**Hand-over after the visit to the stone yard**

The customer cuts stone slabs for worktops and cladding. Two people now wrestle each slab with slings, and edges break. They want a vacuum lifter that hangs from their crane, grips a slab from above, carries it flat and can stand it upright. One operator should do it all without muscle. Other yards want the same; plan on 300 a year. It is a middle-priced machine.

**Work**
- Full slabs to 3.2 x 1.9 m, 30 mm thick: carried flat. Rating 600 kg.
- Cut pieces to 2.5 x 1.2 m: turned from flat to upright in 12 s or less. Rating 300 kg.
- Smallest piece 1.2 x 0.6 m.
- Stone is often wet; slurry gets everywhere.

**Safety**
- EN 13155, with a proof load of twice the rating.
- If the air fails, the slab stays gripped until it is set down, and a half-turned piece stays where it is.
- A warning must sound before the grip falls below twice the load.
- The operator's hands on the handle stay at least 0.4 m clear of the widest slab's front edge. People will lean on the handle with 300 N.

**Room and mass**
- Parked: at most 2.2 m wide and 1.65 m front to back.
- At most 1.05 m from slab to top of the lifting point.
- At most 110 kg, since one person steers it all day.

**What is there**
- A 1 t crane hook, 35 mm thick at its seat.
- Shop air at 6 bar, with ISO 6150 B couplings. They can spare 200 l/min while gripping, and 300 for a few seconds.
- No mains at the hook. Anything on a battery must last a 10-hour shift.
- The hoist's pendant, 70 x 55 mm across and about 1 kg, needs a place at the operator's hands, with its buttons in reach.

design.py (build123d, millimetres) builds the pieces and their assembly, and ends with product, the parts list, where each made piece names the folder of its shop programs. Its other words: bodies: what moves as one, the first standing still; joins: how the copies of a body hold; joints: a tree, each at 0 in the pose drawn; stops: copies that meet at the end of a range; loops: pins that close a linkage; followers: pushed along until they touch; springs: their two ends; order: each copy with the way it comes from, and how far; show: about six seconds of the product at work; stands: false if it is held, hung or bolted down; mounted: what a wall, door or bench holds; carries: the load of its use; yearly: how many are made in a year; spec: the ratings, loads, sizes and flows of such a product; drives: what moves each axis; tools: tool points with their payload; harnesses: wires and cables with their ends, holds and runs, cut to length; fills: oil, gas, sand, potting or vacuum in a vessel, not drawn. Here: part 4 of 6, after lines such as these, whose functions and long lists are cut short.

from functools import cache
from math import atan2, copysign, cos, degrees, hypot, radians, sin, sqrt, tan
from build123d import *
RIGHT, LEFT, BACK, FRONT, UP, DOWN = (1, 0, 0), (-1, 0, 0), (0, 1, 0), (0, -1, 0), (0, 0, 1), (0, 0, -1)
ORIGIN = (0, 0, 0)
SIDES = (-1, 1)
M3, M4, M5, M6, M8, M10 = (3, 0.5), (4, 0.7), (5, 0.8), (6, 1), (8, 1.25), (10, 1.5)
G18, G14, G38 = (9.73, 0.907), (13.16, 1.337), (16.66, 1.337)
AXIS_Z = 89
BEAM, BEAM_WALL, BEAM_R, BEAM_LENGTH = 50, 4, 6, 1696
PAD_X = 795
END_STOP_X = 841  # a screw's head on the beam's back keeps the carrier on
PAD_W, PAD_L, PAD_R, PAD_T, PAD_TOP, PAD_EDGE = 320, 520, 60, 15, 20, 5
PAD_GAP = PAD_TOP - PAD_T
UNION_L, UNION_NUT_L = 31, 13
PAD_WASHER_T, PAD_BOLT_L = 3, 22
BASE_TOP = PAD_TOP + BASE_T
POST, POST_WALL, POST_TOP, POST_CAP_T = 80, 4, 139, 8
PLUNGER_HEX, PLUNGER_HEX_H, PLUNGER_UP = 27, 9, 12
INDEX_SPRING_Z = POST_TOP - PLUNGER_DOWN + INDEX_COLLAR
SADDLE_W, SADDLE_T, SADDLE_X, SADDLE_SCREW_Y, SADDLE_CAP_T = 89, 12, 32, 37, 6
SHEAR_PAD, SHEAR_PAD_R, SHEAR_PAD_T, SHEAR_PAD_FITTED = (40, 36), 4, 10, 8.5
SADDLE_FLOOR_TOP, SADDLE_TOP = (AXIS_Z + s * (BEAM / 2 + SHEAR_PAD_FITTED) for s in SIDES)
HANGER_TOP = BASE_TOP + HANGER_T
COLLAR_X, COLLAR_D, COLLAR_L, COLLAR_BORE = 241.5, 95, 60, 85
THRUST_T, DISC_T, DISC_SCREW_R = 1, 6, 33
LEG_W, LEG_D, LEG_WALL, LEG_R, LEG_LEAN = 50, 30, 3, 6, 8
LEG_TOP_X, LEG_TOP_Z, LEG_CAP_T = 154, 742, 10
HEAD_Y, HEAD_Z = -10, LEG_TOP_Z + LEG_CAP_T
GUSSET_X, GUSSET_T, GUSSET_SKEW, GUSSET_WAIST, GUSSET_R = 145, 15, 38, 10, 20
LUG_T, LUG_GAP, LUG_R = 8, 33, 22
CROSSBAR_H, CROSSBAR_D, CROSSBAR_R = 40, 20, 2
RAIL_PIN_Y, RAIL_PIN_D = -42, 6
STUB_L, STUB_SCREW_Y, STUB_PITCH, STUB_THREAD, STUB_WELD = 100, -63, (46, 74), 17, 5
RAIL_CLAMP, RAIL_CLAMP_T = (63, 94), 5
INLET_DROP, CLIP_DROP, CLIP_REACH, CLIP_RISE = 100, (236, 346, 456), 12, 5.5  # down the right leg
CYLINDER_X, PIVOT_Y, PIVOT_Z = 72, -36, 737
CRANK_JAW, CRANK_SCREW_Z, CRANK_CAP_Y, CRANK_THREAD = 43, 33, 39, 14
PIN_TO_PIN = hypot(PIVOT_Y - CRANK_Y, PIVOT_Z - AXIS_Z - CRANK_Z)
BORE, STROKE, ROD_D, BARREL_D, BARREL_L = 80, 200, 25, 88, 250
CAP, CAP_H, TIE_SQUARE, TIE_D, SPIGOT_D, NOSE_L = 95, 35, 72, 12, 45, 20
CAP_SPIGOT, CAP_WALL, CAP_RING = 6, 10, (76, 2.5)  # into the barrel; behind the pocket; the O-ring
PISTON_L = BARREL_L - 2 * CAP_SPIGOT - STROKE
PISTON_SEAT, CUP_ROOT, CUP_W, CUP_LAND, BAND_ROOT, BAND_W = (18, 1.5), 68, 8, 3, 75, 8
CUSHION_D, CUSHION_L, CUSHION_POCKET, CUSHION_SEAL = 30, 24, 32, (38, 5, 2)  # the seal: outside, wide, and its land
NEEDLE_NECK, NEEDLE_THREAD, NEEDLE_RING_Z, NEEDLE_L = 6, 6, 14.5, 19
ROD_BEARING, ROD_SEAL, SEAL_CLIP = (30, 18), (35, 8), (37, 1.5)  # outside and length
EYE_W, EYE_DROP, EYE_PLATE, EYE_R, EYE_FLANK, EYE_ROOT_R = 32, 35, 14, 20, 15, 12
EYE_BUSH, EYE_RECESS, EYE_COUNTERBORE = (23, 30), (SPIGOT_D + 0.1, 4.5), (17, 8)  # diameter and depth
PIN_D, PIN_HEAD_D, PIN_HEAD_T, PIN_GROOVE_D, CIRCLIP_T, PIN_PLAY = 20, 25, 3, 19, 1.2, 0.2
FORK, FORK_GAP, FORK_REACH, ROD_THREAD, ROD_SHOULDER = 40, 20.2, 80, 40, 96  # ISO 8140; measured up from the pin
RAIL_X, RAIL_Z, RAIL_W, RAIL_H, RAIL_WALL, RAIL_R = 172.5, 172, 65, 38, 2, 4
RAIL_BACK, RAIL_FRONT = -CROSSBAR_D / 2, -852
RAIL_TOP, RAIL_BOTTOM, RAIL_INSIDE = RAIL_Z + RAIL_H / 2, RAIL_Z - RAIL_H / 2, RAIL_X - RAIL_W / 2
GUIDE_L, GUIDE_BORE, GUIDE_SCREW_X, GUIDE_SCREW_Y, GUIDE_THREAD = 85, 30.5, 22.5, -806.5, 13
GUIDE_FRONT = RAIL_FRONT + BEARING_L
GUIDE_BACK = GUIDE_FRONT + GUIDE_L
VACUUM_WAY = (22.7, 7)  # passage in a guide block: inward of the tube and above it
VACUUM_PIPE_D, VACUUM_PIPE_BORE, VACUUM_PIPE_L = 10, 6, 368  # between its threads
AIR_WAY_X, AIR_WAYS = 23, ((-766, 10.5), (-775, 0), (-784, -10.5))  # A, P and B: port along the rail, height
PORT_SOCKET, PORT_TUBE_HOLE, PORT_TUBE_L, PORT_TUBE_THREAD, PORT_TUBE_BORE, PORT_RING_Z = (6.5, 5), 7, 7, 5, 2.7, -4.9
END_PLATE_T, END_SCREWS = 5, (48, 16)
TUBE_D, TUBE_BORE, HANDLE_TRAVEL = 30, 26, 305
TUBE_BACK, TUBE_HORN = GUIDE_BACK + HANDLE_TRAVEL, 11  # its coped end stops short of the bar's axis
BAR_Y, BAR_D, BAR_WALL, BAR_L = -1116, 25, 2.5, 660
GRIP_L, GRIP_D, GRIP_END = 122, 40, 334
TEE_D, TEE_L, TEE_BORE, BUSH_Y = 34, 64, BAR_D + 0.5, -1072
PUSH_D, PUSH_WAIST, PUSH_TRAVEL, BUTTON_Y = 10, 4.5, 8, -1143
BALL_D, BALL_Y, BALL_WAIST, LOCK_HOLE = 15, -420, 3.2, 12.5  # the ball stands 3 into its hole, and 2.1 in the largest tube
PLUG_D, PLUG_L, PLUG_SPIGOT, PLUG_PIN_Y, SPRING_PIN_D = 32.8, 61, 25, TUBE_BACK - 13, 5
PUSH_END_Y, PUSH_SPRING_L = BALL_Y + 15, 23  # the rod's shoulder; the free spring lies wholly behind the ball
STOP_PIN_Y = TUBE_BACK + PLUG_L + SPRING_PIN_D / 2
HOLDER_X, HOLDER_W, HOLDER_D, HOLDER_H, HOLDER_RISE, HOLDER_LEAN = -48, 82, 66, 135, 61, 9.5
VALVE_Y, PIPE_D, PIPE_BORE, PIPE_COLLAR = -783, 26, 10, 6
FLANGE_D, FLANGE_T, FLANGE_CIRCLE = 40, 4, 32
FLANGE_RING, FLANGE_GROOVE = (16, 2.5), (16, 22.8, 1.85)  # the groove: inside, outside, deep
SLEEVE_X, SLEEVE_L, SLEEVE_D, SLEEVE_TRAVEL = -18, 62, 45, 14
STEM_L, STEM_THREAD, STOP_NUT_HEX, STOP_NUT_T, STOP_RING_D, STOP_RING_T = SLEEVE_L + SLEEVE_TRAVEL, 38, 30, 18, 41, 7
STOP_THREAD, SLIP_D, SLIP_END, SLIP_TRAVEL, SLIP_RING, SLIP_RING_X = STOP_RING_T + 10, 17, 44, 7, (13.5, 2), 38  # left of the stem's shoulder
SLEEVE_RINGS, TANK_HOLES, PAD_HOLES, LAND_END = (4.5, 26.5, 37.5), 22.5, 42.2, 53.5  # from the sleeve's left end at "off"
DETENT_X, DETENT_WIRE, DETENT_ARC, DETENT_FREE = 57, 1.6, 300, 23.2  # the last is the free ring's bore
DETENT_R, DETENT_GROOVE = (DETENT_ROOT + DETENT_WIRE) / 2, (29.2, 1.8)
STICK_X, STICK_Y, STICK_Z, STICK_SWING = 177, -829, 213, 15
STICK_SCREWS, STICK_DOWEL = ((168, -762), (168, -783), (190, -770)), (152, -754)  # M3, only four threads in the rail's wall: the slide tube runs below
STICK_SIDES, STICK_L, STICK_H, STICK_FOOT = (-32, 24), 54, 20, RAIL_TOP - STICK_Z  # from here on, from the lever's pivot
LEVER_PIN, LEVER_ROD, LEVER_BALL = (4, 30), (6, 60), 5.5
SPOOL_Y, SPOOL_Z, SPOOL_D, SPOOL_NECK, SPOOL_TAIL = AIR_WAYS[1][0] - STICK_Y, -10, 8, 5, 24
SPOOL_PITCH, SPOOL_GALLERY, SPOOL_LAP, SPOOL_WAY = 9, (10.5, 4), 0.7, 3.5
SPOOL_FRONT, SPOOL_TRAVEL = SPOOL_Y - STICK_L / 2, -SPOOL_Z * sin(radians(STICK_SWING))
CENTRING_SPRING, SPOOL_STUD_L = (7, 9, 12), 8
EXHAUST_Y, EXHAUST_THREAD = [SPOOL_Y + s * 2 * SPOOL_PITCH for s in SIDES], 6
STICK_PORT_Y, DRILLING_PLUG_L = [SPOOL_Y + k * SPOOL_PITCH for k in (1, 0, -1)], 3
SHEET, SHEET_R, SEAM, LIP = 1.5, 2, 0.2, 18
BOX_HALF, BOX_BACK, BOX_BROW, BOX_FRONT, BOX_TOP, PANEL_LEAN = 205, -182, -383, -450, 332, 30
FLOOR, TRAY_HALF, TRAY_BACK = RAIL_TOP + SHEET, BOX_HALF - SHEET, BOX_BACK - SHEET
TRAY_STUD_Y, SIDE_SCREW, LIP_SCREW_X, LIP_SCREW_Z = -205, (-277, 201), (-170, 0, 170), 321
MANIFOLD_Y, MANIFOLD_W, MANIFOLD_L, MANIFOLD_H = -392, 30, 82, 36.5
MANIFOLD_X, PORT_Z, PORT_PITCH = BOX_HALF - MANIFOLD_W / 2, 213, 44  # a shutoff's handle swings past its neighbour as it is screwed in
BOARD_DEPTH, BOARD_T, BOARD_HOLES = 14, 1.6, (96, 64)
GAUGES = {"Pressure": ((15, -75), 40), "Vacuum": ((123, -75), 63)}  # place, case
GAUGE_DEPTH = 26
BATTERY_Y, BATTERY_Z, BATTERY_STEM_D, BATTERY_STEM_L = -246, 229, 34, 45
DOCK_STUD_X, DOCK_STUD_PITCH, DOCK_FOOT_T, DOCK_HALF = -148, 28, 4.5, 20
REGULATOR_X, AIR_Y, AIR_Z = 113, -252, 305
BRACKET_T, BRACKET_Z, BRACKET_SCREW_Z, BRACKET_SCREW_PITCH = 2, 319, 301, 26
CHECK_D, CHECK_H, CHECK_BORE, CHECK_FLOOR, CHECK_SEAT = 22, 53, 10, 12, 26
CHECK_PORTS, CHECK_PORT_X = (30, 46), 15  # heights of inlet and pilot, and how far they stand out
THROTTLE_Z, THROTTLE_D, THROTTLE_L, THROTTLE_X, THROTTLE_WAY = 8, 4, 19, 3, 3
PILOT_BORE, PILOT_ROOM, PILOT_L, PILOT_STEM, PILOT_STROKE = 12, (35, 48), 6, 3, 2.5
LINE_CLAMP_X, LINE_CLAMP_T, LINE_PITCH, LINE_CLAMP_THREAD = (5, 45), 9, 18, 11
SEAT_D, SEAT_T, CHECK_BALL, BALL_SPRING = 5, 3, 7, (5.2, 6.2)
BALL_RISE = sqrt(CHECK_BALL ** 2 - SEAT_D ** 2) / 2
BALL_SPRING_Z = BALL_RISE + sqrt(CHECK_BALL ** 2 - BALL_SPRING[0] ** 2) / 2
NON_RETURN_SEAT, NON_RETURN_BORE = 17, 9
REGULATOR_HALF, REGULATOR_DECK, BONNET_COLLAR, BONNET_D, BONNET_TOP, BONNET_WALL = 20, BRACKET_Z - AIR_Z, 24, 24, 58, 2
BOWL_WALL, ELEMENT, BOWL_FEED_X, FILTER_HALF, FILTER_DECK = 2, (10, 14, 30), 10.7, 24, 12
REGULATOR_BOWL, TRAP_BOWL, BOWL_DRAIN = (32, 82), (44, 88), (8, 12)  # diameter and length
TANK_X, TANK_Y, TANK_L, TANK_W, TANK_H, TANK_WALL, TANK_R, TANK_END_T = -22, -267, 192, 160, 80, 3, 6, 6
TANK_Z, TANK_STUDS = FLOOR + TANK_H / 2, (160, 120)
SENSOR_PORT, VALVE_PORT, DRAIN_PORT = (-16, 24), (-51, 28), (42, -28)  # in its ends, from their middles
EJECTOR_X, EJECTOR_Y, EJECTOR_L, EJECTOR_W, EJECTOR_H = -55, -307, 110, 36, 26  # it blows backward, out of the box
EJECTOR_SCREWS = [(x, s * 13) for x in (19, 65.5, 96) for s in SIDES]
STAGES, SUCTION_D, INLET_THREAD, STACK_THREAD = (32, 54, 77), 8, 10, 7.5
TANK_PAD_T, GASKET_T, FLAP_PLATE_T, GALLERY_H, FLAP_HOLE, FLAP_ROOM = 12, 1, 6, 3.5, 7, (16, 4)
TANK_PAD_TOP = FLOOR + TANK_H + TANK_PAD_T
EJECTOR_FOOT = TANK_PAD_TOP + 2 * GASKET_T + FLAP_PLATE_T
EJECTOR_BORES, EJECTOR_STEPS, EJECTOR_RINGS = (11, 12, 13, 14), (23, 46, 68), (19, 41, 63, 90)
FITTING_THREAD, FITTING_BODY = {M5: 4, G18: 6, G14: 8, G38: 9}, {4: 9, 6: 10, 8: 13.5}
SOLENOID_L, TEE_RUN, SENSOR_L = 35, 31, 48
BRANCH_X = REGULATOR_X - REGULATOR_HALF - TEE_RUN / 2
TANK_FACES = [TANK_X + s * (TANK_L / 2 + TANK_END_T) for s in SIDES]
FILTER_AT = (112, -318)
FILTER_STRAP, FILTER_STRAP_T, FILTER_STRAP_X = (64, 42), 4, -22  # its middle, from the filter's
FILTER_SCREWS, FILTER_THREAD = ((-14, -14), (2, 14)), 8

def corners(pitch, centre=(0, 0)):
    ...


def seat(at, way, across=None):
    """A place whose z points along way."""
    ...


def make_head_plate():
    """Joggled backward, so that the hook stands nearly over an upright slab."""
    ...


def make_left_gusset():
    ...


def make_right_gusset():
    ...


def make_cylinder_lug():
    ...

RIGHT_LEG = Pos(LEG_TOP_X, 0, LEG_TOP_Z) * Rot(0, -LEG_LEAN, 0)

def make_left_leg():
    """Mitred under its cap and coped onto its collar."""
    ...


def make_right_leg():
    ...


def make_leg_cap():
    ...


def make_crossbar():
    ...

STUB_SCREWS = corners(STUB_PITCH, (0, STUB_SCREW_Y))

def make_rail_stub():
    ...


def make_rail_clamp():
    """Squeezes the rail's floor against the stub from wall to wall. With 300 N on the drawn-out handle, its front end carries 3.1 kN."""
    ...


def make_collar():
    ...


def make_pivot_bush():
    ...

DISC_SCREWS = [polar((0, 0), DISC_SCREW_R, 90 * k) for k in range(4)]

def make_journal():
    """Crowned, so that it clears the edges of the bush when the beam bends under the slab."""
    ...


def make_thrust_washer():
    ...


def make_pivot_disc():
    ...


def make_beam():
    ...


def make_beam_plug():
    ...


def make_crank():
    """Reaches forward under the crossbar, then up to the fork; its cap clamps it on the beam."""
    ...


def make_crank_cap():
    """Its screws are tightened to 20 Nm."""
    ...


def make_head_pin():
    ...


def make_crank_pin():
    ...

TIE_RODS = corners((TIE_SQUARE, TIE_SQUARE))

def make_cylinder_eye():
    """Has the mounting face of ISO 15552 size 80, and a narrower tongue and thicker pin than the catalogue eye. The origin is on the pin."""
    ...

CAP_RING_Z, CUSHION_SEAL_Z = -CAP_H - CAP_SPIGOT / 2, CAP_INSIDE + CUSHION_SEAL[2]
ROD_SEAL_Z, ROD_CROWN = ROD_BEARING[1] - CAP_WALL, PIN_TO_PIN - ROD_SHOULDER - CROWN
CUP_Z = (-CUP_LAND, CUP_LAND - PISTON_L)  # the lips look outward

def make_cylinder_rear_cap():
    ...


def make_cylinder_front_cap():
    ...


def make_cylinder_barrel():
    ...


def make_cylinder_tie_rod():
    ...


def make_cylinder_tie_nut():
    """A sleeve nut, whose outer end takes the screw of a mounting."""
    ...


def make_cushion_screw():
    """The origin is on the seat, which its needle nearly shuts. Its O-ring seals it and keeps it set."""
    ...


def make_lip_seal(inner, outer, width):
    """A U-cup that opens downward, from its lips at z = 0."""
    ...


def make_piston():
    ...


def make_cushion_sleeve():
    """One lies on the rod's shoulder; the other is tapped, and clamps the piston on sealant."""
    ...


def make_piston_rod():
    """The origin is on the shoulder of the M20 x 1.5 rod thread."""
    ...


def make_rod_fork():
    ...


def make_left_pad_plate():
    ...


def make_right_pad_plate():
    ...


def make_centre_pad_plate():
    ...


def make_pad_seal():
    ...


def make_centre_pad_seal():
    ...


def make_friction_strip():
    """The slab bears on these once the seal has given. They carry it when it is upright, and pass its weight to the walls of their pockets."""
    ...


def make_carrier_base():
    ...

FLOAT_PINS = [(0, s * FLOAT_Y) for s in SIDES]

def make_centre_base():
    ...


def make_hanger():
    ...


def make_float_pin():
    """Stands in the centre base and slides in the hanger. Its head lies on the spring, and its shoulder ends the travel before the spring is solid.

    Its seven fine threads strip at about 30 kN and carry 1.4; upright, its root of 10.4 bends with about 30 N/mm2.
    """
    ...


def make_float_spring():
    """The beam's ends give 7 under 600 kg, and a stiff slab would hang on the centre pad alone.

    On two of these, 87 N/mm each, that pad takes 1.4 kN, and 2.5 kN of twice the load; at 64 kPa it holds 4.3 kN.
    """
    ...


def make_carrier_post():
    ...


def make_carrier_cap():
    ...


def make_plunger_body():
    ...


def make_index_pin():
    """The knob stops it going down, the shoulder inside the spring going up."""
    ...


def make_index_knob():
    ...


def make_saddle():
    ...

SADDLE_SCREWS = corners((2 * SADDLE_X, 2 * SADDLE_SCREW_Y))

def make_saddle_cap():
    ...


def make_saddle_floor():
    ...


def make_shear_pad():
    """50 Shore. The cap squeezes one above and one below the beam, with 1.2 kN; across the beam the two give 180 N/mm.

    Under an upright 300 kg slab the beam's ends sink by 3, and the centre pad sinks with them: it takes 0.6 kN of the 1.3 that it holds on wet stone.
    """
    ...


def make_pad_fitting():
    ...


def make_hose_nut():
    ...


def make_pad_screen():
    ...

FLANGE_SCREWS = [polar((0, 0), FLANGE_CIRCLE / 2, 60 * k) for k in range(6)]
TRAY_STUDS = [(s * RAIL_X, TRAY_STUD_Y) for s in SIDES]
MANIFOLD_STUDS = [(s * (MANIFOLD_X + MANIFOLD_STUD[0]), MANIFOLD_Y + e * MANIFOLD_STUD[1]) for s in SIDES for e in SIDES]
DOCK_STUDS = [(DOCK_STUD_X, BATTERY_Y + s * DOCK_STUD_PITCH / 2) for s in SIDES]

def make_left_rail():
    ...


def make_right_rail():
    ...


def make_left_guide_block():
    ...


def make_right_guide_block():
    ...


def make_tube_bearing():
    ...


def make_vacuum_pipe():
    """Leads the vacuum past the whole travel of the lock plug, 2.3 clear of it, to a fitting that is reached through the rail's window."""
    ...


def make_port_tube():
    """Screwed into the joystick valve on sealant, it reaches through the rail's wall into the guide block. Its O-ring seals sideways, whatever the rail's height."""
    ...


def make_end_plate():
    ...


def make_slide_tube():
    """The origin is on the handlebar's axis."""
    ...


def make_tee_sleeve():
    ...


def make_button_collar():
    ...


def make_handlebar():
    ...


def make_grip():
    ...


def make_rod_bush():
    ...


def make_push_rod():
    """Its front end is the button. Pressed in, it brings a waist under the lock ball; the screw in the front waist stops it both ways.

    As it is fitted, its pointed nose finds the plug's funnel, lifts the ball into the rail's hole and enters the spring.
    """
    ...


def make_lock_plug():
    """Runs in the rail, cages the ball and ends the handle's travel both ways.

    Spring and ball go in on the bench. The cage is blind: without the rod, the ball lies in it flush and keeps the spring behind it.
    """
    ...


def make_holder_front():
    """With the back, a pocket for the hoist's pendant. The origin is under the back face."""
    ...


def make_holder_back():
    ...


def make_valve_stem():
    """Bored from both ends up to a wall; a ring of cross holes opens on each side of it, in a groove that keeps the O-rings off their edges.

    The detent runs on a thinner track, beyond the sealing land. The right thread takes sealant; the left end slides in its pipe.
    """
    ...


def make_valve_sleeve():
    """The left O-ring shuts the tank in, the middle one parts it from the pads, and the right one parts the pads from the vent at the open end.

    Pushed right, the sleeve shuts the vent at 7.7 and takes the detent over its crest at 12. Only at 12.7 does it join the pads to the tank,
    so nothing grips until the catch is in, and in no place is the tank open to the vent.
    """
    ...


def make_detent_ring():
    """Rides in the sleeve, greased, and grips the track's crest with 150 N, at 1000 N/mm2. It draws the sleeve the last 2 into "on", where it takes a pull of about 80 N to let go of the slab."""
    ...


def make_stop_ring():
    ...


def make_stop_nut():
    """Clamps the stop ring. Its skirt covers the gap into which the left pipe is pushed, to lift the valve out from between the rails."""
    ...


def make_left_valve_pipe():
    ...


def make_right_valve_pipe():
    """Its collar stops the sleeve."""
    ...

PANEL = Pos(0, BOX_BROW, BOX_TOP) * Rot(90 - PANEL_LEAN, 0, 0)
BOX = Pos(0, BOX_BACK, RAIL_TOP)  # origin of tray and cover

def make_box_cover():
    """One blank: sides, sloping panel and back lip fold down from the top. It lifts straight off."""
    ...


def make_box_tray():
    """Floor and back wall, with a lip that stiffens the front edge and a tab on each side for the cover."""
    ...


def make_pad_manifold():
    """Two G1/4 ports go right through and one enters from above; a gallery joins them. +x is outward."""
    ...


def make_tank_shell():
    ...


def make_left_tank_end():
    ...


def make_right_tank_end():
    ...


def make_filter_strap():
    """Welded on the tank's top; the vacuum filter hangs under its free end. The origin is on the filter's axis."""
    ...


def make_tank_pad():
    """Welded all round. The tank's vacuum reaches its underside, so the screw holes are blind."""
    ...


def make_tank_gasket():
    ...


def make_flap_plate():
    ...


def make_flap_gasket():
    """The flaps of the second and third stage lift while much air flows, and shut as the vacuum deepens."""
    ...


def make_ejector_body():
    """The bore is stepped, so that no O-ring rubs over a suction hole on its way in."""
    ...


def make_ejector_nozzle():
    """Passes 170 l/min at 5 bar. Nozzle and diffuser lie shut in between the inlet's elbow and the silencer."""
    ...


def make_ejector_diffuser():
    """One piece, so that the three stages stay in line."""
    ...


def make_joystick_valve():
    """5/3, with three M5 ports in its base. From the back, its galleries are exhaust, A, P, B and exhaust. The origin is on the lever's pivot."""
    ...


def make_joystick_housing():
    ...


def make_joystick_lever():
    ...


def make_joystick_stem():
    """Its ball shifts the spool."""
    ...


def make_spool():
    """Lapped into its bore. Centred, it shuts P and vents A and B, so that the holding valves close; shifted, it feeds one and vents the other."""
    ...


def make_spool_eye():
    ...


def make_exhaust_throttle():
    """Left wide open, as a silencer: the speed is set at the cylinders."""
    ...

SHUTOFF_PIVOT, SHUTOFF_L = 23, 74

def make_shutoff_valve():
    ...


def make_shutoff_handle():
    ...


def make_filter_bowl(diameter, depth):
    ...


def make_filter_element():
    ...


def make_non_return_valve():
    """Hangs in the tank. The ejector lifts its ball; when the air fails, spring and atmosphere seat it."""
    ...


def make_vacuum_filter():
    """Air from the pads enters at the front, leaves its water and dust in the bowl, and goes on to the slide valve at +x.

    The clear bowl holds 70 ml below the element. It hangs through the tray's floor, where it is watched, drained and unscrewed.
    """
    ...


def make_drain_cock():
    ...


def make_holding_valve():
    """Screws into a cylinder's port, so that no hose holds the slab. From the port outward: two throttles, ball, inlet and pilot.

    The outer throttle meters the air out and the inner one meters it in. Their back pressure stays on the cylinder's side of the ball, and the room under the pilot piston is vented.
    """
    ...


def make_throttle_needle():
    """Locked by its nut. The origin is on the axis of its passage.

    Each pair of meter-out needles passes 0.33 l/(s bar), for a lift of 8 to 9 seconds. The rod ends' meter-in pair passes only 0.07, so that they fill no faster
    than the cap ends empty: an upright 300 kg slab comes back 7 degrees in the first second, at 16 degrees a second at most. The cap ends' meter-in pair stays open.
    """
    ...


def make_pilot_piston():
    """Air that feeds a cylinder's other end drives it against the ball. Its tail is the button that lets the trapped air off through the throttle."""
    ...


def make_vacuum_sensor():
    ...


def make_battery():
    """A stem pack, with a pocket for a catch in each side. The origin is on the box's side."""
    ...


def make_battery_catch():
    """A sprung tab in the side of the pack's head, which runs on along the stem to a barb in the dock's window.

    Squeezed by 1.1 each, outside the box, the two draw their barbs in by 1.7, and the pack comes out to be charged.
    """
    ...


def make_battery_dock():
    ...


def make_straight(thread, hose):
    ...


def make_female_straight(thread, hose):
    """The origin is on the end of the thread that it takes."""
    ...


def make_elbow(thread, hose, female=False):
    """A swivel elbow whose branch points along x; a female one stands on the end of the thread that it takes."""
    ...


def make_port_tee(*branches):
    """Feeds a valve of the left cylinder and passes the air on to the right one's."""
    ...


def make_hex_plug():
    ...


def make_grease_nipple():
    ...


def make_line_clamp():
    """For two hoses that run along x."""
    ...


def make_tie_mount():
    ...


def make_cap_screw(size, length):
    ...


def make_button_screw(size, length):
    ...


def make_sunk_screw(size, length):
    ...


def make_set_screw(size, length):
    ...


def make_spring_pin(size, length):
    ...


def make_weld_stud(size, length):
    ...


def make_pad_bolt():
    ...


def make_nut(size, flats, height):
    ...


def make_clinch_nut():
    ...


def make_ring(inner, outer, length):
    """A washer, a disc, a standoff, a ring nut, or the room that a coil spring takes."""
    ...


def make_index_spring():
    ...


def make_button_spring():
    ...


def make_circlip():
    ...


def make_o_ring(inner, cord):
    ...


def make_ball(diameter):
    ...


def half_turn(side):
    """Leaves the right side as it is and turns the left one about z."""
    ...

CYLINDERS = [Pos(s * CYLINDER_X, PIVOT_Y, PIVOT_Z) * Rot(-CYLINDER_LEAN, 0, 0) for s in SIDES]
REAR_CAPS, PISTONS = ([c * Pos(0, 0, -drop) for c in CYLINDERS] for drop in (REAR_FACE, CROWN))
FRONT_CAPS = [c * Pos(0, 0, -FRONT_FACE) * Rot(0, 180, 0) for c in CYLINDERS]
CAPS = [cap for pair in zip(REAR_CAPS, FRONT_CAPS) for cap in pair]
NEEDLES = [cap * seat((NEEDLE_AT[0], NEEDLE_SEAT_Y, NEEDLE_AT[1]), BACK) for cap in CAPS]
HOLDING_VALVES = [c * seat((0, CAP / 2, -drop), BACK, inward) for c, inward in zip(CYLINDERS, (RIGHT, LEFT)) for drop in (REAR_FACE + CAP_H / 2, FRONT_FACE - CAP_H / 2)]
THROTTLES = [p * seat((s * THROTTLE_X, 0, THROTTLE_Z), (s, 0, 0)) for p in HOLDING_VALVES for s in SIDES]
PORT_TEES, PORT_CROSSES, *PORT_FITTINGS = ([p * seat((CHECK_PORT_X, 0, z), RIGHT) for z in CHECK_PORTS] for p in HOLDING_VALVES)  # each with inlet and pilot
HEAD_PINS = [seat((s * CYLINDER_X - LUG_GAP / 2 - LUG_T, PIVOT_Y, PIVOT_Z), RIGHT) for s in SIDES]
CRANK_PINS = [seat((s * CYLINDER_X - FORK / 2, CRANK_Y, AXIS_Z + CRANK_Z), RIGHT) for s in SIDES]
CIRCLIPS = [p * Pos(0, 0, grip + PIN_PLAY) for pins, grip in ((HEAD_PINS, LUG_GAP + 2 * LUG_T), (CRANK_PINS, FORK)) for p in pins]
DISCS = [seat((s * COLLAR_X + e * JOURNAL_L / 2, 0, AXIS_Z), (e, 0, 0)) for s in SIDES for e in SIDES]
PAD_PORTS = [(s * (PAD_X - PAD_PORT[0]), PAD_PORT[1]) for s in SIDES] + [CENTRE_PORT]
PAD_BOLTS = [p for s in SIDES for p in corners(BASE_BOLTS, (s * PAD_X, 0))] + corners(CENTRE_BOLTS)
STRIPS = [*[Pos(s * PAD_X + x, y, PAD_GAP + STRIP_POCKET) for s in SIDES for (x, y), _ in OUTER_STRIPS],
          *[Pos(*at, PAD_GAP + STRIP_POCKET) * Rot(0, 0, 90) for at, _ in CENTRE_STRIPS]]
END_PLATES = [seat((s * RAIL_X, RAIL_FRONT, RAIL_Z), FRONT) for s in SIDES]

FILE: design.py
PIPES = [seat((s * RAIL_INSIDE, VALVE_Y, RAIL_Z), (-s, 0, 0)) for s in SIDES]
VACUUM_PIPES = [seat((s * (RAIL_X - VACUUM_WAY[0]), GUIDE_BACK, RAIL_Z + VACUUM_WAY[1]), BACK) for s in SIDES]
RAIL_VACUUM = [p * Pos(0, 0, VACUUM_PIPE_L + FITTING_THREAD[G18]) for p in VACUUM_PIPES]
RAIL_AIR = [seat((RAIL_X + AIR_WAY_X, GUIDE_BACK, RAIL_Z + z), BACK) for _, z in AIR_WAYS]
PORT_TUBES = [Pos(RAIL_X + AIR_WAY_X, y, RAIL_TOP) for y, _ in AIR_WAYS]
HOLDER = Pos(HOLDER_X, BAR_Y, RAIL_Z) * Rot(-HOLDER_LEAN, 0, 0) * Pos(0, -BAR_D / 2, HOLDER_RISE - HOLDER_H)
STICK = Pos(STICK_X, STICK_Y, STICK_Z)
SPOOL = STICK * Pos(0, 0, SPOOL_Z)
MANIFOLDS = [Pos(s * MANIFOLD_X, MANIFOLD_Y, FLOOR) * half_turn(s) for s in SIDES]
FRONT_PORT_Y, BACK_PORT_Y = MANIFOLD_Y - PORT_PITCH / 2, MANIFOLD_Y + PORT_PITCH / 2
SHUTOFFS = [Pos(s * BOX_HALF, y, PORT_Z) * half_turn(s) for s, y in ((-1, BACK_PORT_Y), (1, FRONT_PORT_Y), (1, BACK_PORT_Y))]  # left, right and centre pad
LINK_FITTINGS = [*[seat((s * (BOX_HALF - MANIFOLD_W), y, PORT_Z), (-s, 0, 0)) for s, y in ((-1, FRONT_PORT_Y), (1, FRONT_PORT_Y), (-1, BACK_PORT_Y))],
                 seat((TANK_FACES[0], TANK_Y + VALVE_PORT[0], TANK_Z + VALVE_PORT[1]), LEFT)]  # between the manifolds, to the filter, on the tank
VACUUM_TAP = seat((BOX_HALF - MANIFOLD_W, BACK_PORT_Y, PORT_Z), LEFT)
# The pad sensor stands on top of its manifold, out of the stream, and water drains from it
SENSORS = [seat((-MANIFOLD_X, MANIFOLD_Y, FLOOR + MANIFOLD_H), UP, BACK), seat((TANK_FACES[0], TANK_Y + SENSOR_PORT[0], TANK_Z + SENSOR_PORT[1]), LEFT)]  # pads, tank
SOLENOID = Pos(BRANCH_X - TEE_RUN / 2 - SOLENOID_L, AIR_Y, AIR_Z)
CORE = SOLENOID * seat((SOLENOID_L / 2, 0, 0), FRONT)
AIR_UNIT = Pos(REGULATOR_X, AIR_Y, AIR_Z)
PRESSURE_TAP = AIR_UNIT * seat((0, -REGULATOR_HALF, 0), FRONT)
STACK = Pos(EJECTOR_X, EJECTOR_Y, 0) * Rot(0, 0, 90)
JET_IN, JET_OUT = (STACK * seat((x, 0, AIR_Z), way, FRONT) for x, way in ((0, LEFT), (EJECTOR_L, RIGHT)))
NON_RETURN = STACK * Pos(STAGES[1], 0, TANK_PAD_TOP)
FILTER = Pos(*FILTER_AT, FLOOR + TANK_H - FILTER_DECK)
HOSE_ELBOWS = [AIR_UNIT * seat((REGULATOR_HALF, 0, 0), RIGHT, BACK), FILTER * seat((0, -FILTER_HALF, 0), FRONT, LEFT), FILTER * Rot(30, 0, 0) * seat((FILTER_HALF, 0, 0), RIGHT, DOWN),
               SOLENOID * seat(ORIGIN, LEFT, FRONT), JET_IN]
INLET = RIGHT_LEG * Pos(0, -LEG_D / 2, -INLET_DROP)
SUPPLY_ELBOW = INLET * seat((0, LEG_D + 14, 0), BACK, DOWN)
CLIPS = [RIGHT_LEG * seat((-CLIP_REACH, LEG_D / 2, -drop), BACK) for drop in CLIP_DROP]
LINE_CLAMPS = [seat((x, -CROSSBAR_D / 2, RAIL_Z), FRONT) for x in LINE_CLAMP_X]
COVER_SCREWS = [seat((s * BOX_HALF, *SIDE_SCREW), (s, 0, 0)) for s in SIDES] + [seat((x, BOX_BACK, LIP_SCREW_Z), BACK) for x in LIP_SCREW_X]
BRACKET_SCREWS = [seat((REGULATOR_X + s * BRACKET_SCREW_PITCH / 2, TRAY_BACK, BRACKET_SCREW_Z), BACK) for s in SIDES]
PRESSURE_GAUGE, VACUUM_GAUGE = (PANEL * Pos(*at) for at, _ in GAUGES.values())
PRESSURE_CASE, VACUUM_CASE = (case for _, case in GAUGES.values())
GAUGE_ELBOWS = [g * seat((0, 0, -GAUGE_DEPTH - 14), DOWN, way) for g, way in ((PRESSURE_GAUGE, RIGHT), (VACUUM_GAUGE, LEFT))]
BOARD_TOP = PANEL * Pos(0, 0, -BOARD_DEPTH)
BATTERY = Pos(-BOX_HALF, BATTERY_Y, BATTERY_Z)
CATCHES = [BATTERY * Rot(turn, 0, 0) for turn in (0, 180)]
TIE_MOUNTS = [*[Pos(x, y, FLOOR + TANK_H) for x, y in ((-100, -225), (44, -320), (-100, -322))], seat((-92, TANK_Y - TANK_W / 2, 228), FRONT)]  # on the tank

STUD_NUTS = [(TRAY_STUDS, 1), (DOCK_STUDS, DOCK_FOOT_T), (MANIFOLD_STUDS, MANIFOLD_H)]
EJECTOR_O_RINGS = [STACK * seat((x, 0, AIR_Z), RIGHT) for x in EJECTOR_RINGS]

if __name__ == "__main__":
    assembly = Compound(children=[
        Pos(0, HEAD_Y, HEAD_Z) * make_head_plate(),  # Head plate-1
        half_turn(-1) * RIGHT_LEG * make_left_leg(),  # Left leg-1
        RIGHT_LEG * make_right_leg(),  # Right leg-1
        *[Pos(s * LEG_TOP_X, 0, LEG_TOP_Z) * make_leg_cap() for s in SIDES],  # Leg cap
        Pos(-GUSSET_X, HEAD_Y, HEAD_Z) * make_left_gusset(),  # Left gusset-1
        Pos(GUSSET_X, HEAD_Y, HEAD_Z) * make_right_gusset(),  # Right gusset-1
        *[Pos(s * CYLINDER_X + e * (LUG_GAP + LUG_T) / 2, PIVOT_Y, PIVOT_Z) * make_cylinder_lug() for s in SIDES for e in SIDES],  # Cylinder lug
        Pos(0, 0, RAIL_Z) * make_crossbar(),  # Crossbar-1
        *[Pos(s * RAIL_X, RAIL_BACK, RAIL_Z) * make_rail_stub() for s in SIDES],  # Rail stub
        *[Pos(s * COLLAR_X, 0, AXIS_Z) * make_collar() for s in SIDES],  # Collar
        *[Pos(s * COLLAR_X, 0, AXIS_Z) * make_pivot_bush() for s in SIDES],  # Pivot bush
        *[seat((s * COLLAR_X, COLLAR_D / 2, AXIS_Z), BACK) * make_grease_nipple() for s in SIDES],  # Grease nipple
        *[Pos(s * COLLAR_X, 0, AXIS_Z) * make_journal() for s in SIDES],  # Journal
        *[seat((s * COLLAR_X, BEAM / 2 + 10, AXIS_Z), BACK) * make_set_screw(8, 10) for s in SIDES],  # Journal screw
        *[d * Pos(0, 0, -THRUST_T) * make_thrust_washer() for d in DISCS],  # Thrust washer
        *[d * make_pivot_disc() for d in DISCS],  # Pivot disc
        *[d * Pos(x, y, DISC_T) * make_sunk_screw(5, 16) for d in DISCS for x, y in DISC_SCREWS],  # Disc screw
        Pos(0, 0, AXIS_Z) * make_beam(),  # Beam-1
        *[seat((s * BEAM_LENGTH / 2, 0, AXIS_Z), (s, 0, 0)) * make_beam_plug() for s in SIDES],  # Beam plug
        *[seat((s * END_STOP_X, BEAM / 2, AXIS_Z), BACK) * make_cap_screw(6, 10) for s in SIDES],  # End stop screw
        *[Pos(s * CYLINDER_X, 0, AXIS_Z) * make_crank() for s in SIDES],  # Crank
        *[Pos(s * CYLINDER_X, 0, AXIS_Z) * make_crank_cap() for s in SIDES],  # Crank cap
        *[seat((s * CYLINDER_X, CRANK_CAP_Y, AXIS_Z + e * CRANK_SCREW_Z), BACK) * make_cap_screw(8, 50) for s in SIDES for e in SIDES],  # Crank screw

        *[c * make_cylinder_eye() for c in CYLINDERS],  # Cylinder eye
        *[c * seat((-EYE_BUSH[1] / 2, 0, 0), RIGHT) * make_ring(PIN_D, *EYE_BUSH) for c in CYLINDERS],  # Eye bush
        *[c * Pos(x, y, -EYE_DROP - EYE_COUNTERBORE[1]) * make_cap_screw(10, 20) for c in CYLINDERS for x, y in TIE_RODS],  # Eye screw
        *[p * make_cylinder_rear_cap() for p in REAR_CAPS],  # Cylinder rear cap
        *[p * make_cylinder_front_cap() for p in FRONT_CAPS],  # Cylinder front cap
        *[p * Pos(0, 0, -CAP_H) * make_cylinder_barrel() for p in REAR_CAPS],  # Cylinder barrel
        *[p * Pos(x, y, -CAP_H) * make_cylinder_tie_rod() for p in REAR_CAPS for x, y in TIE_RODS],  # Cylinder tie rod
        *[p * Pos(x, y, 0) * make_cylinder_tie_nut() for p in FRONT_CAPS for x, y in TIE_RODS],  # Cylinder tie nut
        *[p * Pos(0, 0, CAP_RING_Z) * make_o_ring(*CAP_RING) for p in CAPS],  # Cap O-ring
        *[p * Pos(0, 0, CUSHION_SEAL_Z) * make_lip_seal(CUSHION_D - 0.1, *CUSHION_SEAL[:2]) for p in CAPS],  # Cushion seal
        *[p * make_cushion_screw() for p in NEEDLES],  # Cushion screw
        *[p * Pos(0, 0, NEEDLE_RING_Z) * make_o_ring(3.5, 1.5) for p in NEEDLES],  # Cushion screw O-ring
        *[p * Pos(0, 0, -CAP_WALL) * make_ring(ROD_D + 0.1, *ROD_BEARING) for p in FRONT_CAPS],  # Rod bearing
        *[p * Pos(0, 0, ROD_SEAL_Z) * make_lip_seal(ROD_D, *ROD_SEAL) for p in FRONT_CAPS],  # Rod seal
        *[p * Pos(0, 0, ROD_SEAL_Z + ROD_SEAL[1]) * make_ring(ROD_BEARING[0], *SEAL_CLIP) for p in FRONT_CAPS],  # Rod seal clip
        *[c * Pos(0, 0, ROD_SHOULDER - PIN_TO_PIN) * make_piston_rod() for c in CYLINDERS],  # Piston rod
        *[p * make_piston() for p in PISTONS],  # Piston
        *[p * seat((0, 0, z), (0, 0, way)) * make_lip_seal(CUP_ROOT, BORE, CUP_W) for p in PISTONS for z, way in zip(CUP_Z, SIDES)],  # Piston seal
        *[p * Pos(0, 0, -(PISTON_L + BAND_W) / 2) * make_ring(BAND_ROOT, BORE - 0.1, BAND_W) for p in PISTONS],  # Guide band
        *[p * seat((0, 0, -PISTON_L), DOWN) * make_cushion_sleeve() for p in PISTONS],  # Cushion sleeve
        *[p * make_cushion_sleeve() for p in PISTONS],  # Cushion nut
        *[c * Pos(0, 0, FORK_REACH - PIN_TO_PIN) * make_nut(20, 30, 10) for c in CYLINDERS],  # Rod nut
        *[c * Pos(0, 0, -PIN_TO_PIN) * make_rod_fork() for c in CYLINDERS],  # Rod fork
        *[p * make_head_pin() for p in HEAD_PINS],  # Head pin
        *[p * make_crank_pin() for p in CRANK_PINS],  # Crank pin
        *[p * make_circlip() for p in CIRCLIPS],  # Circlip
        *[p * make_holding_valve() for p in HOLDING_VALVES],  # Holding valve
        *[p * make_throttle_needle() for p in THROTTLES],  # Throttle needle
        *[p * Pos(0, 0, CHECK_PORT_X - THROTTLE_X) * make_nut(THROTTLE_D, 7, 3.2) for p in THROTTLES],  # Throttle nut
        *[p * Pos(0, 0, CHECK_SEAT - BALL_RISE) * make_ball(CHECK_BALL) for p in HOLDING_VALVES],  # Check ball
        *[p * Pos(0, 0, CHECK_FLOOR) * make_ring(*BALL_SPRING, CHECK_SEAT - BALL_SPRING_Z - CHECK_FLOOR) for p in HOLDING_VALVES],  # Check spring
        *[p * make_pilot_piston() for p in HOLDING_VALVES],  # Pilot piston
        *[p * Pos(0, 0, PILOT_ROOM[0] + PILOT_STROKE + PILOT_L / 2) * make_o_ring(PILOT_BORE - 2.5, 1.5) for p in HOLDING_VALVES],  # Pilot piston O-ring
        *[p * make_port_tee(RIGHT) for p in PORT_TEES],  # Port tee
        *[p * make_port_tee(RIGHT, LEFT) for p in PORT_CROSSES],  # Port cross
        *[p * make_straight(G18, 6) for pair in PORT_FITTINGS for p in pair],  # Port fitting
        *[p * make_line_clamp() for p in LINE_CLAMPS],  # Line clamp
        *[p * Pos(0, 0, LINE_CLAMP_T) * make_button_screw(5, 16) for p in LINE_CLAMPS],  # Line clamp screw

        Pos(-PAD_X, 0, PAD_TOP) * make_left_pad_plate(),  # Left pad plate-1
        Pos(PAD_X, 0, PAD_TOP) * make_right_pad_plate(),  # Right pad plate-1
        Pos(0, 0, PAD_TOP) * make_centre_pad_plate(),  # Centre pad plate-1
        *[Pos(s * PAD_X, 0, 0) * make_pad_seal() for s in SIDES],  # Pad seal
        Pos(0, 0, 0) * make_centre_pad_seal(),  # Centre pad seal-1
        *[p * make_friction_strip() for p in STRIPS],  # Friction strip
        *[Pos(x, y, PAD_GAP) * make_pad_screen() for x, y in PAD_PORTS],  # Pad screen
        *[Pos(x, y, PAD_TOP) * make_pad_fitting() for x, y in PAD_PORTS],  # Pad fitting
        *[Pos(x, y, PAD_TOP + UNION_L - UNION_NUT_L) * make_hose_nut() for x, y in PAD_PORTS],  # Hose nut
        *[Pos(x, y, BASE_TOP) * make_ring(10.5, 20, PAD_WASHER_T) for x, y in PAD_BOLTS],  # Pad washer
        *[Pos(x, y, BASE_TOP + PAD_WASHER_T) * make_pad_bolt() for x, y in PAD_BOLTS],  # Pad bolt
        *[Pos(s * PAD_X, 0, PAD_TOP) * make_carrier_base() for s in SIDES],  # Carrier base
        *[Pos(s * PAD_X, 0, BASE_TOP) * make_carrier_post() for s in SIDES],  # Carrier post
        *[Pos(s * PAD_X, 0, POST_TOP) * make_carrier_cap() for s in SIDES],  # Carrier cap
        *[Pos(s * PAD_X, 0, POST_TOP) * make_plunger_body() for s in SIDES],  # Plunger body
        *[Pos(s * PAD_X, 0, POST_TOP) * make_index_pin() for s in SIDES],  # Index pin
        *[Pos(s * PAD_X, 0, INDEX_SPRING_Z) * make_index_spring() for s in SIDES],  # Index spring
        *[Pos(s * PAD_X, 0, POST_TOP + PLUNGER_UP) * make_index_knob() for s in SIDES],  # Index knob
        Pos(0, 0, PAD_TOP) * make_centre_base(),  # Centre base-1
        Pos(0, 0, BASE_TOP) * make_hanger(),  # Hanger-1
        *[Pos(x, y, BASE_TOP) * make_float_pin() for x, y in FLOAT_PINS],  # Float pin
        *[Pos(x, y, HANGER_TOP) * make_float_spring() for x, y in FLOAT_PINS],  # Float spring
        *[Pos(s * SADDLE_X, 0, HANGER_TOP) * make_saddle() for s in SIDES],  # Saddle
        Pos(0, 0, SADDLE_FLOOR_TOP - SADDLE_CAP_T) * make_saddle_floor(),  # Saddle floor-1
        *[Pos(0, 0, z) * make_shear_pad() for z in (SADDLE_FLOOR_TOP, SADDLE_TOP - SHEAR_PAD_T)],  # Shear pad
        Pos(0, 0, SADDLE_TOP) * make_saddle_cap(),  # Saddle cap-1
        *[Pos(x, y, SADDLE_TOP + SADDLE_CAP_T) * make_sunk_screw(6, 16) for x, y in SADDLE_SCREWS],  # Saddle screw

        Pos(-RAIL_X, 0, RAIL_Z) * make_left_rail(),  # Left rail-1
        Pos(RAIL_X, 0, RAIL_Z) * make_right_rail(),  # Right rail-1
        *[Pos(s * RAIL_X, RAIL_PIN_Y, RAIL_TOP) * make_spring_pin(RAIL_PIN_D, 20) for s in SIDES],  # Rail pin
        *[Pos(s * RAIL_X, STUB_SCREW_Y, RAIL_BOTTOM - RAIL_CLAMP_T) * make_rail_clamp() for s in SIDES],  # Rail clamp
        *[seat((s * RAIL_X + x, y, RAIL_BOTTOM - RAIL_CLAMP_T), DOWN) * make_button_screw(6, 20) for s in SIDES for x, y in STUB_SCREWS],  # Rail screw
        Pos(-RAIL_X, GUIDE_FRONT, RAIL_Z) * make_left_guide_block(),  # Left guide block-1
        Pos(RAIL_X, GUIDE_FRONT, RAIL_Z) * make_right_guide_block(),  # Right guide block-1
        *[Pos(s * RAIL_X, RAIL_FRONT, RAIL_Z) * make_tube_bearing() for s in SIDES],  # Tube bearing
        *[seat((s * RAIL_X + e * GUIDE_SCREW_X, GUIDE_SCREW_Y, RAIL_BOTTOM), DOWN) * make_button_screw(5, 12) for s in SIDES for e in SIDES],  # Guide screw
        *[p * make_end_plate() for p in END_PLATES],  # End plate
        *[p * Pos(x, y, END_PLATE_T) * make_sunk_screw(4, 40) for p in END_PLATES for x, y in corners(END_SCREWS)],  # End plate screw
        *[p * make_vacuum_pipe() for p in VACUUM_PIPES],  # Vacuum pipe
        *[p * make_female_straight(G18, 8) for p in RAIL_VACUUM],  # Rail vacuum fitting
        *[p * make_straight(M5, 6) for p in RAIL_AIR],  # Rail air fitting
        *[Pos(s * RAIL_X, STOP_PIN_Y, RAIL_TOP) * make_spring_pin(SPRING_PIN_D, 40) for s in SIDES],  # Stop pin
        Pos(0, BAR_Y, RAIL_Z) * make_handlebar(),  # Handlebar-1
        *[seat((s * GRIP_END, BAR_Y, RAIL_Z), (-s, 0, 0)) * make_grip() for s in SIDES],  # Grip
        *[Pos(s * RAIL_X, BAR_Y, RAIL_Z) * make_tee_sleeve() for s in SIDES],  # Tee sleeve
        *[seat((s * RAIL_X, BAR_Y - TEE_D / 2, RAIL_Z), FRONT) * make_button_collar() for s in SIDES],  # Button collar
        *[seat((s * RAIL_X, BAR_Y, RAIL_Z - BAR_D / 2 - 8), DOWN) * make_set_screw(4, 8) for s in SIDES],  # Tee screw
        *[Pos(s * RAIL_X, BAR_Y, RAIL_Z) * make_slide_tube() for s in SIDES],  # Slide tube
        *[Pos(s * RAIL_X, BUSH_Y, RAIL_Z) * make_rod_bush() for s in SIDES],  # Rod bush
        *[Pos(s * RAIL_X, BUSH_Y, RAIL_Z + TUBE_D / 2) * make_button_screw(6, 12) for s in SIDES],  # Bush screw
        *[Pos(s * RAIL_X, BUTTON_Y, RAIL_Z) * make_push_rod() for s in SIDES],  # Push rod
        *[seat((s * RAIL_X, PUSH_END_Y, RAIL_Z), BACK) * make_button_spring() for s in SIDES],  # Button spring
        *[Pos(s * RAIL_X, TUBE_BACK, RAIL_Z) * make_lock_plug() for s in SIDES],  # Lock plug
        *[seat((s * RAIL_X + e * (TUBE_D / 2 - 0.2), PLUG_PIN_Y, RAIL_Z), (e, 0, 0)) * make_spring_pin(SPRING_PIN_D, 8) for s in SIDES for e in SIDES],  # Plug pin
        *[Pos(s * RAIL_X, BALL_Y, RAIL_Z + (PUSH_D + BALL_D) / 2) * make_ball(BALL_D) for s in SIDES],  # Lock ball
        HOLDER * make_holder_back(),  # Holder back-1
        HOLDER * make_holder_front(),  # Holder front-1

        Pos(SLEEVE_X, VALVE_Y, RAIL_Z) * make_valve_stem(),  # Valve stem-1
        Pos(SLEEVE_X, VALVE_Y, RAIL_Z) * make_valve_sleeve(),  # Valve sleeve-1
        *[seat((SLEEVE_X + x, VALVE_Y, RAIL_Z), RIGHT) * make_o_ring(25.5, 2.5) for x in SLEEVE_RINGS],  # Sleeve O-ring
        seat((SLEEVE_X + DETENT_X - (DETENT_GROOVE[1] - DETENT_WIRE) / 2, VALVE_Y, RAIL_Z), RIGHT) * make_detent_ring(),  # Detent ring-1
        seat((SLEEVE_X, VALVE_Y, RAIL_Z), LEFT) * make_stop_ring(),  # Stop ring-1
        seat((SLEEVE_X - STOP_RING_T, VALVE_Y, RAIL_Z), LEFT) * make_stop_nut(),  # Stop nut-1
        seat((SLEEVE_X - SLIP_RING_X, VALVE_Y, RAIL_Z), LEFT) * make_o_ring(*SLIP_RING),  # Slip O-ring-1
        PIPES[0] * make_left_valve_pipe(),  # Left valve pipe-1
        PIPES[1] * make_right_valve_pipe(),  # Right valve pipe-1
        *[p * Pos(0, 0, FLANGE_GROOVE[2] / 2 - RAIL_WALL) * make_o_ring(*FLANGE_RING) for p in PIPES],  # Pipe O-ring
        *[p * Pos(x, y, FLANGE_T) * make_cap_screw(3, 12) for p in PIPES for x, y in FLANGE_SCREWS],  # Flange screw
        STICK * make_joystick_valve(),  # Joystick valve-1
        STICK * make_joystick_housing(),  # Joystick housing-1
        STICK * make_joystick_lever(),  # Joystick lever-1
        STICK * make_joystick_stem(),  # Joystick stem-1
        STICK * seat((-LEVER_PIN[1] / 2, 0, 0), RIGHT) * make_ring(0, *LEVER_PIN),  # Joystick pin-1
        SPOOL * make_spool(),  # Spool-1
        SPOOL * make_spool_eye(),  # Spool eye-1
        SPOOL * seat((0, SPOOL_FRONT, 0), FRONT) * make_ring(*CENTRING_SPRING),  # Centring spring-1
        *[SPOOL * seat((STICK_SIDES[1], y, 0), LEFT) * make_ring(0, SPOOL_WAY, DRILLING_PLUG_L) for y in STICK_PORT_Y],  # Drilling plug
        *[Pos(x, y, RAIL_TOP + 14) * make_cap_screw(3, 16) for x, y in STICK_SCREWS],  # Joystick screw
        *[p * make_port_tube() for p in PORT_TUBES],  # Port tube
        *[p * Pos(0, 0, PORT_RING_Z) * make_o_ring(4, 1.5) for p in PORT_TUBES],  # Port O-ring
        *[SPOOL * seat((STICK_SIDES[1], y, 0), RIGHT) * make_exhaust_throttle() for y in EXHAUST_Y],  # Exhaust throttle
        *[SPOOL * seat((STICK_SIDES[0], y, 0), LEFT) * make_set_screw(G18[0], EXHAUST_THREAD - 0.5) for y in EXHAUST_Y],  # Side port plug

        BOX * make_box_tray(),  # Box tray-1
        BOX * make_box_cover(),  # Box cover-1
        *[Pos(x, y, RAIL_TOP) * make_weld_stud(5, 12) for x, y in TRAY_STUDS + DOCK_STUDS],  # Tray stud
        *[Pos(x, y, RAIL_TOP) * make_weld_stud(5, 45) for x, y in MANIFOLD_STUDS],  # Manifold stud
        *[Pos(x, y, FLOOR) * make_ring(5.3, 10, 1) for x, y in TRAY_STUDS],  # Tray washer
        *[Pos(x, y, FLOOR + z) * Rot(0, 0, 30) * make_nut(5, 8, 4.7) for studs, z in STUD_NUTS for x, y in studs],  # Stud nut
        *[p * make_button_screw(4, 8) for p in COVER_SCREWS],  # Cover screw
        *[p * seat((0, 0, -2 * SHEET), DOWN) * make_clinch_nut() for p in COVER_SCREWS],  # Clinch nut
        *[p * make_pad_manifold() for p in MANIFOLDS],  # Pad manifold
        *[p * seat((0, -MANIFOLD_L / 2, PORT_Z - FLOOR), FRONT) * make_set_screw(G18[0], 7) for p in MANIFOLDS],  # Gallery plug
        seat((-BOX_HALF, FRONT_PORT_Y, PORT_Z), LEFT) * make_hex_plug(),  # Blanking plug-1
        Pos(MANIFOLD_X, MANIFOLD_Y, FLOOR + MANIFOLD_H) * make_hex_plug(),  # Blanking plug-2
        *[p * make_shutoff_valve() for p in SHUTOFFS],  # Shutoff valve
        *[p * Pos(SHUTOFF_PIVOT, 0, 0) * make_shutoff_handle() for p in SHUTOFFS],  # Shutoff handle
        *[p * make_straight(G14, 8) for p in LINK_FITTINGS],  # Link fitting
        VACUUM_TAP * make_straight(G14, 4),  # Vacuum gauge fitting-1
        *[p * make_vacuum_sensor() for p in SENSORS],  # Vacuum sensor

        *[p * make_elbow(G14, 8) for p in HOSE_ELBOWS],  # Hose elbow
        BATTERY * make_battery_dock(),  # Battery dock-1
        BATTERY * make_battery(),  # Battery-1
        *[p * make_battery_catch() for p in CATCHES],  # Battery catch

        Pos(TANK_X, TANK_Y, TANK_Z) * make_tank_shell(),  # Tank shell-1
        Pos(TANK_FACES[0] + TANK_END_T / 2, TANK_Y, TANK_Z) * make_left_tank_end(),  # Left tank end-1
        Pos(TANK_FACES[1] - TANK_END_T / 2, TANK_Y, TANK_Z) * make_right_tank_end(),  # Right tank end-1
        *[seat((x, y, FLOOR), DOWN) * make_weld_stud(6, 12) for x, y in corners(TANK_STUDS, (TANK_X, TANK_Y))],  # Tank stud
        *[seat((x, y, RAIL_TOP), DOWN) * make_ring(6.4, 12, 1.6) for x, y in corners(TANK_STUDS, (TANK_X, TANK_Y))],  # Tank washer
        *[seat((x, y, RAIL_TOP - 1.6), DOWN) * make_nut(6, 10, 5.2) for x, y in corners(TANK_STUDS, (TANK_X, TANK_Y))],  # Tank nut
        STACK * Pos(0, 0, FLOOR + TANK_H) * make_tank_pad(),  # Tank pad-1
        *[p * make_tie_mount() for p in TIE_MOUNTS],  # Tie mount
        NON_RETURN * make_non_return_valve(),  # Non-return valve-1
        NON_RETURN * Pos(0, 0, BALL_RISE - NON_RETURN_SEAT) * make_ball(CHECK_BALL),  # Non-return ball-1
        NON_RETURN * Pos(0, 0, BALL_SPRING_Z - NON_RETURN_SEAT) * make_ring(*BALL_SPRING, NON_RETURN_SEAT - SEAT_T - BALL_SPRING_Z),  # Non-return spring-1
        NON_RETURN * Pos(0, 0, -SEAT_T) * make_ring(SEAT_D, NON_RETURN_BORE, SEAT_T),  # Non-return retainer-1
        seat((TANK_FACES[1], TANK_Y + DRAIN_PORT[0], TANK_Z + DRAIN_PORT[1]), RIGHT, DOWN) * make_drain_cock(),  # Drain cock-1
        FILTER * make_vacuum_filter(),  # Vacuum filter-1
        FILTER * Pos(0, 0, -FILTER_DECK) * make_filter_bowl(*TRAP_BOWL),  # Vacuum filter bowl-1
        FILTER * Pos(0, 0, -FILTER_DECK) * make_filter_element(),  # Vacuum filter element-1
        FILTER * Pos(0, 0, FILTER_DECK) * make_filter_strap(),  # Filter strap-1
        *[FILTER * Pos(x, y, FILTER_DECK + FILTER_STRAP_T) * make_button_screw(4, 10) for x, y in FILTER_SCREWS],  # Filter screw
        STACK * Pos(0, 0, TANK_PAD_TOP) * make_tank_gasket(),  # Tank gasket-1
        STACK * Pos(0, 0, TANK_PAD_TOP + GASKET_T) * make_flap_plate(),  # Flap plate-1
        STACK * Pos(0, 0, EJECTOR_FOOT - GASKET_T) * make_flap_gasket(),  # Flap gasket-1
        STACK * Pos(0, 0, EJECTOR_FOOT) * make_ejector_body(),  # Ejector body-1
        STACK * Pos(0, 0, AIR_Z) * make_ejector_nozzle(),  # Ejector nozzle-1
        STACK * Pos(0, 0, AIR_Z) * make_ejector_diffuser(),  # Ejector diffuser-1
        EJECTOR_O_RINGS[0] * make_o_ring(EJECTOR_BORES[0] - 2.5, 1.5),  # Nozzle O-ring-1
        EJECTOR_O_RINGS[1] * make_o_ring(EJECTOR_BORES[1] - 2.5, 1.5),  # First stage O-ring-1
        EJECTOR_O_RINGS[2] * make_o_ring(EJECTOR_BORES[2] - 2.5, 1.5),  # Second stage O-ring-1
        EJECTOR_O_RINGS[3] * make_o_ring(EJECTOR_BORES[3] - 2.5, 1.5),  # Third stage O-ring-1
        *[STACK * Pos(x, y, EJECTOR_FOOT + EJECTOR_H) * make_cap_screw(4, 40) for x, y in EJECTOR_SCREWS],  # Ejector screw
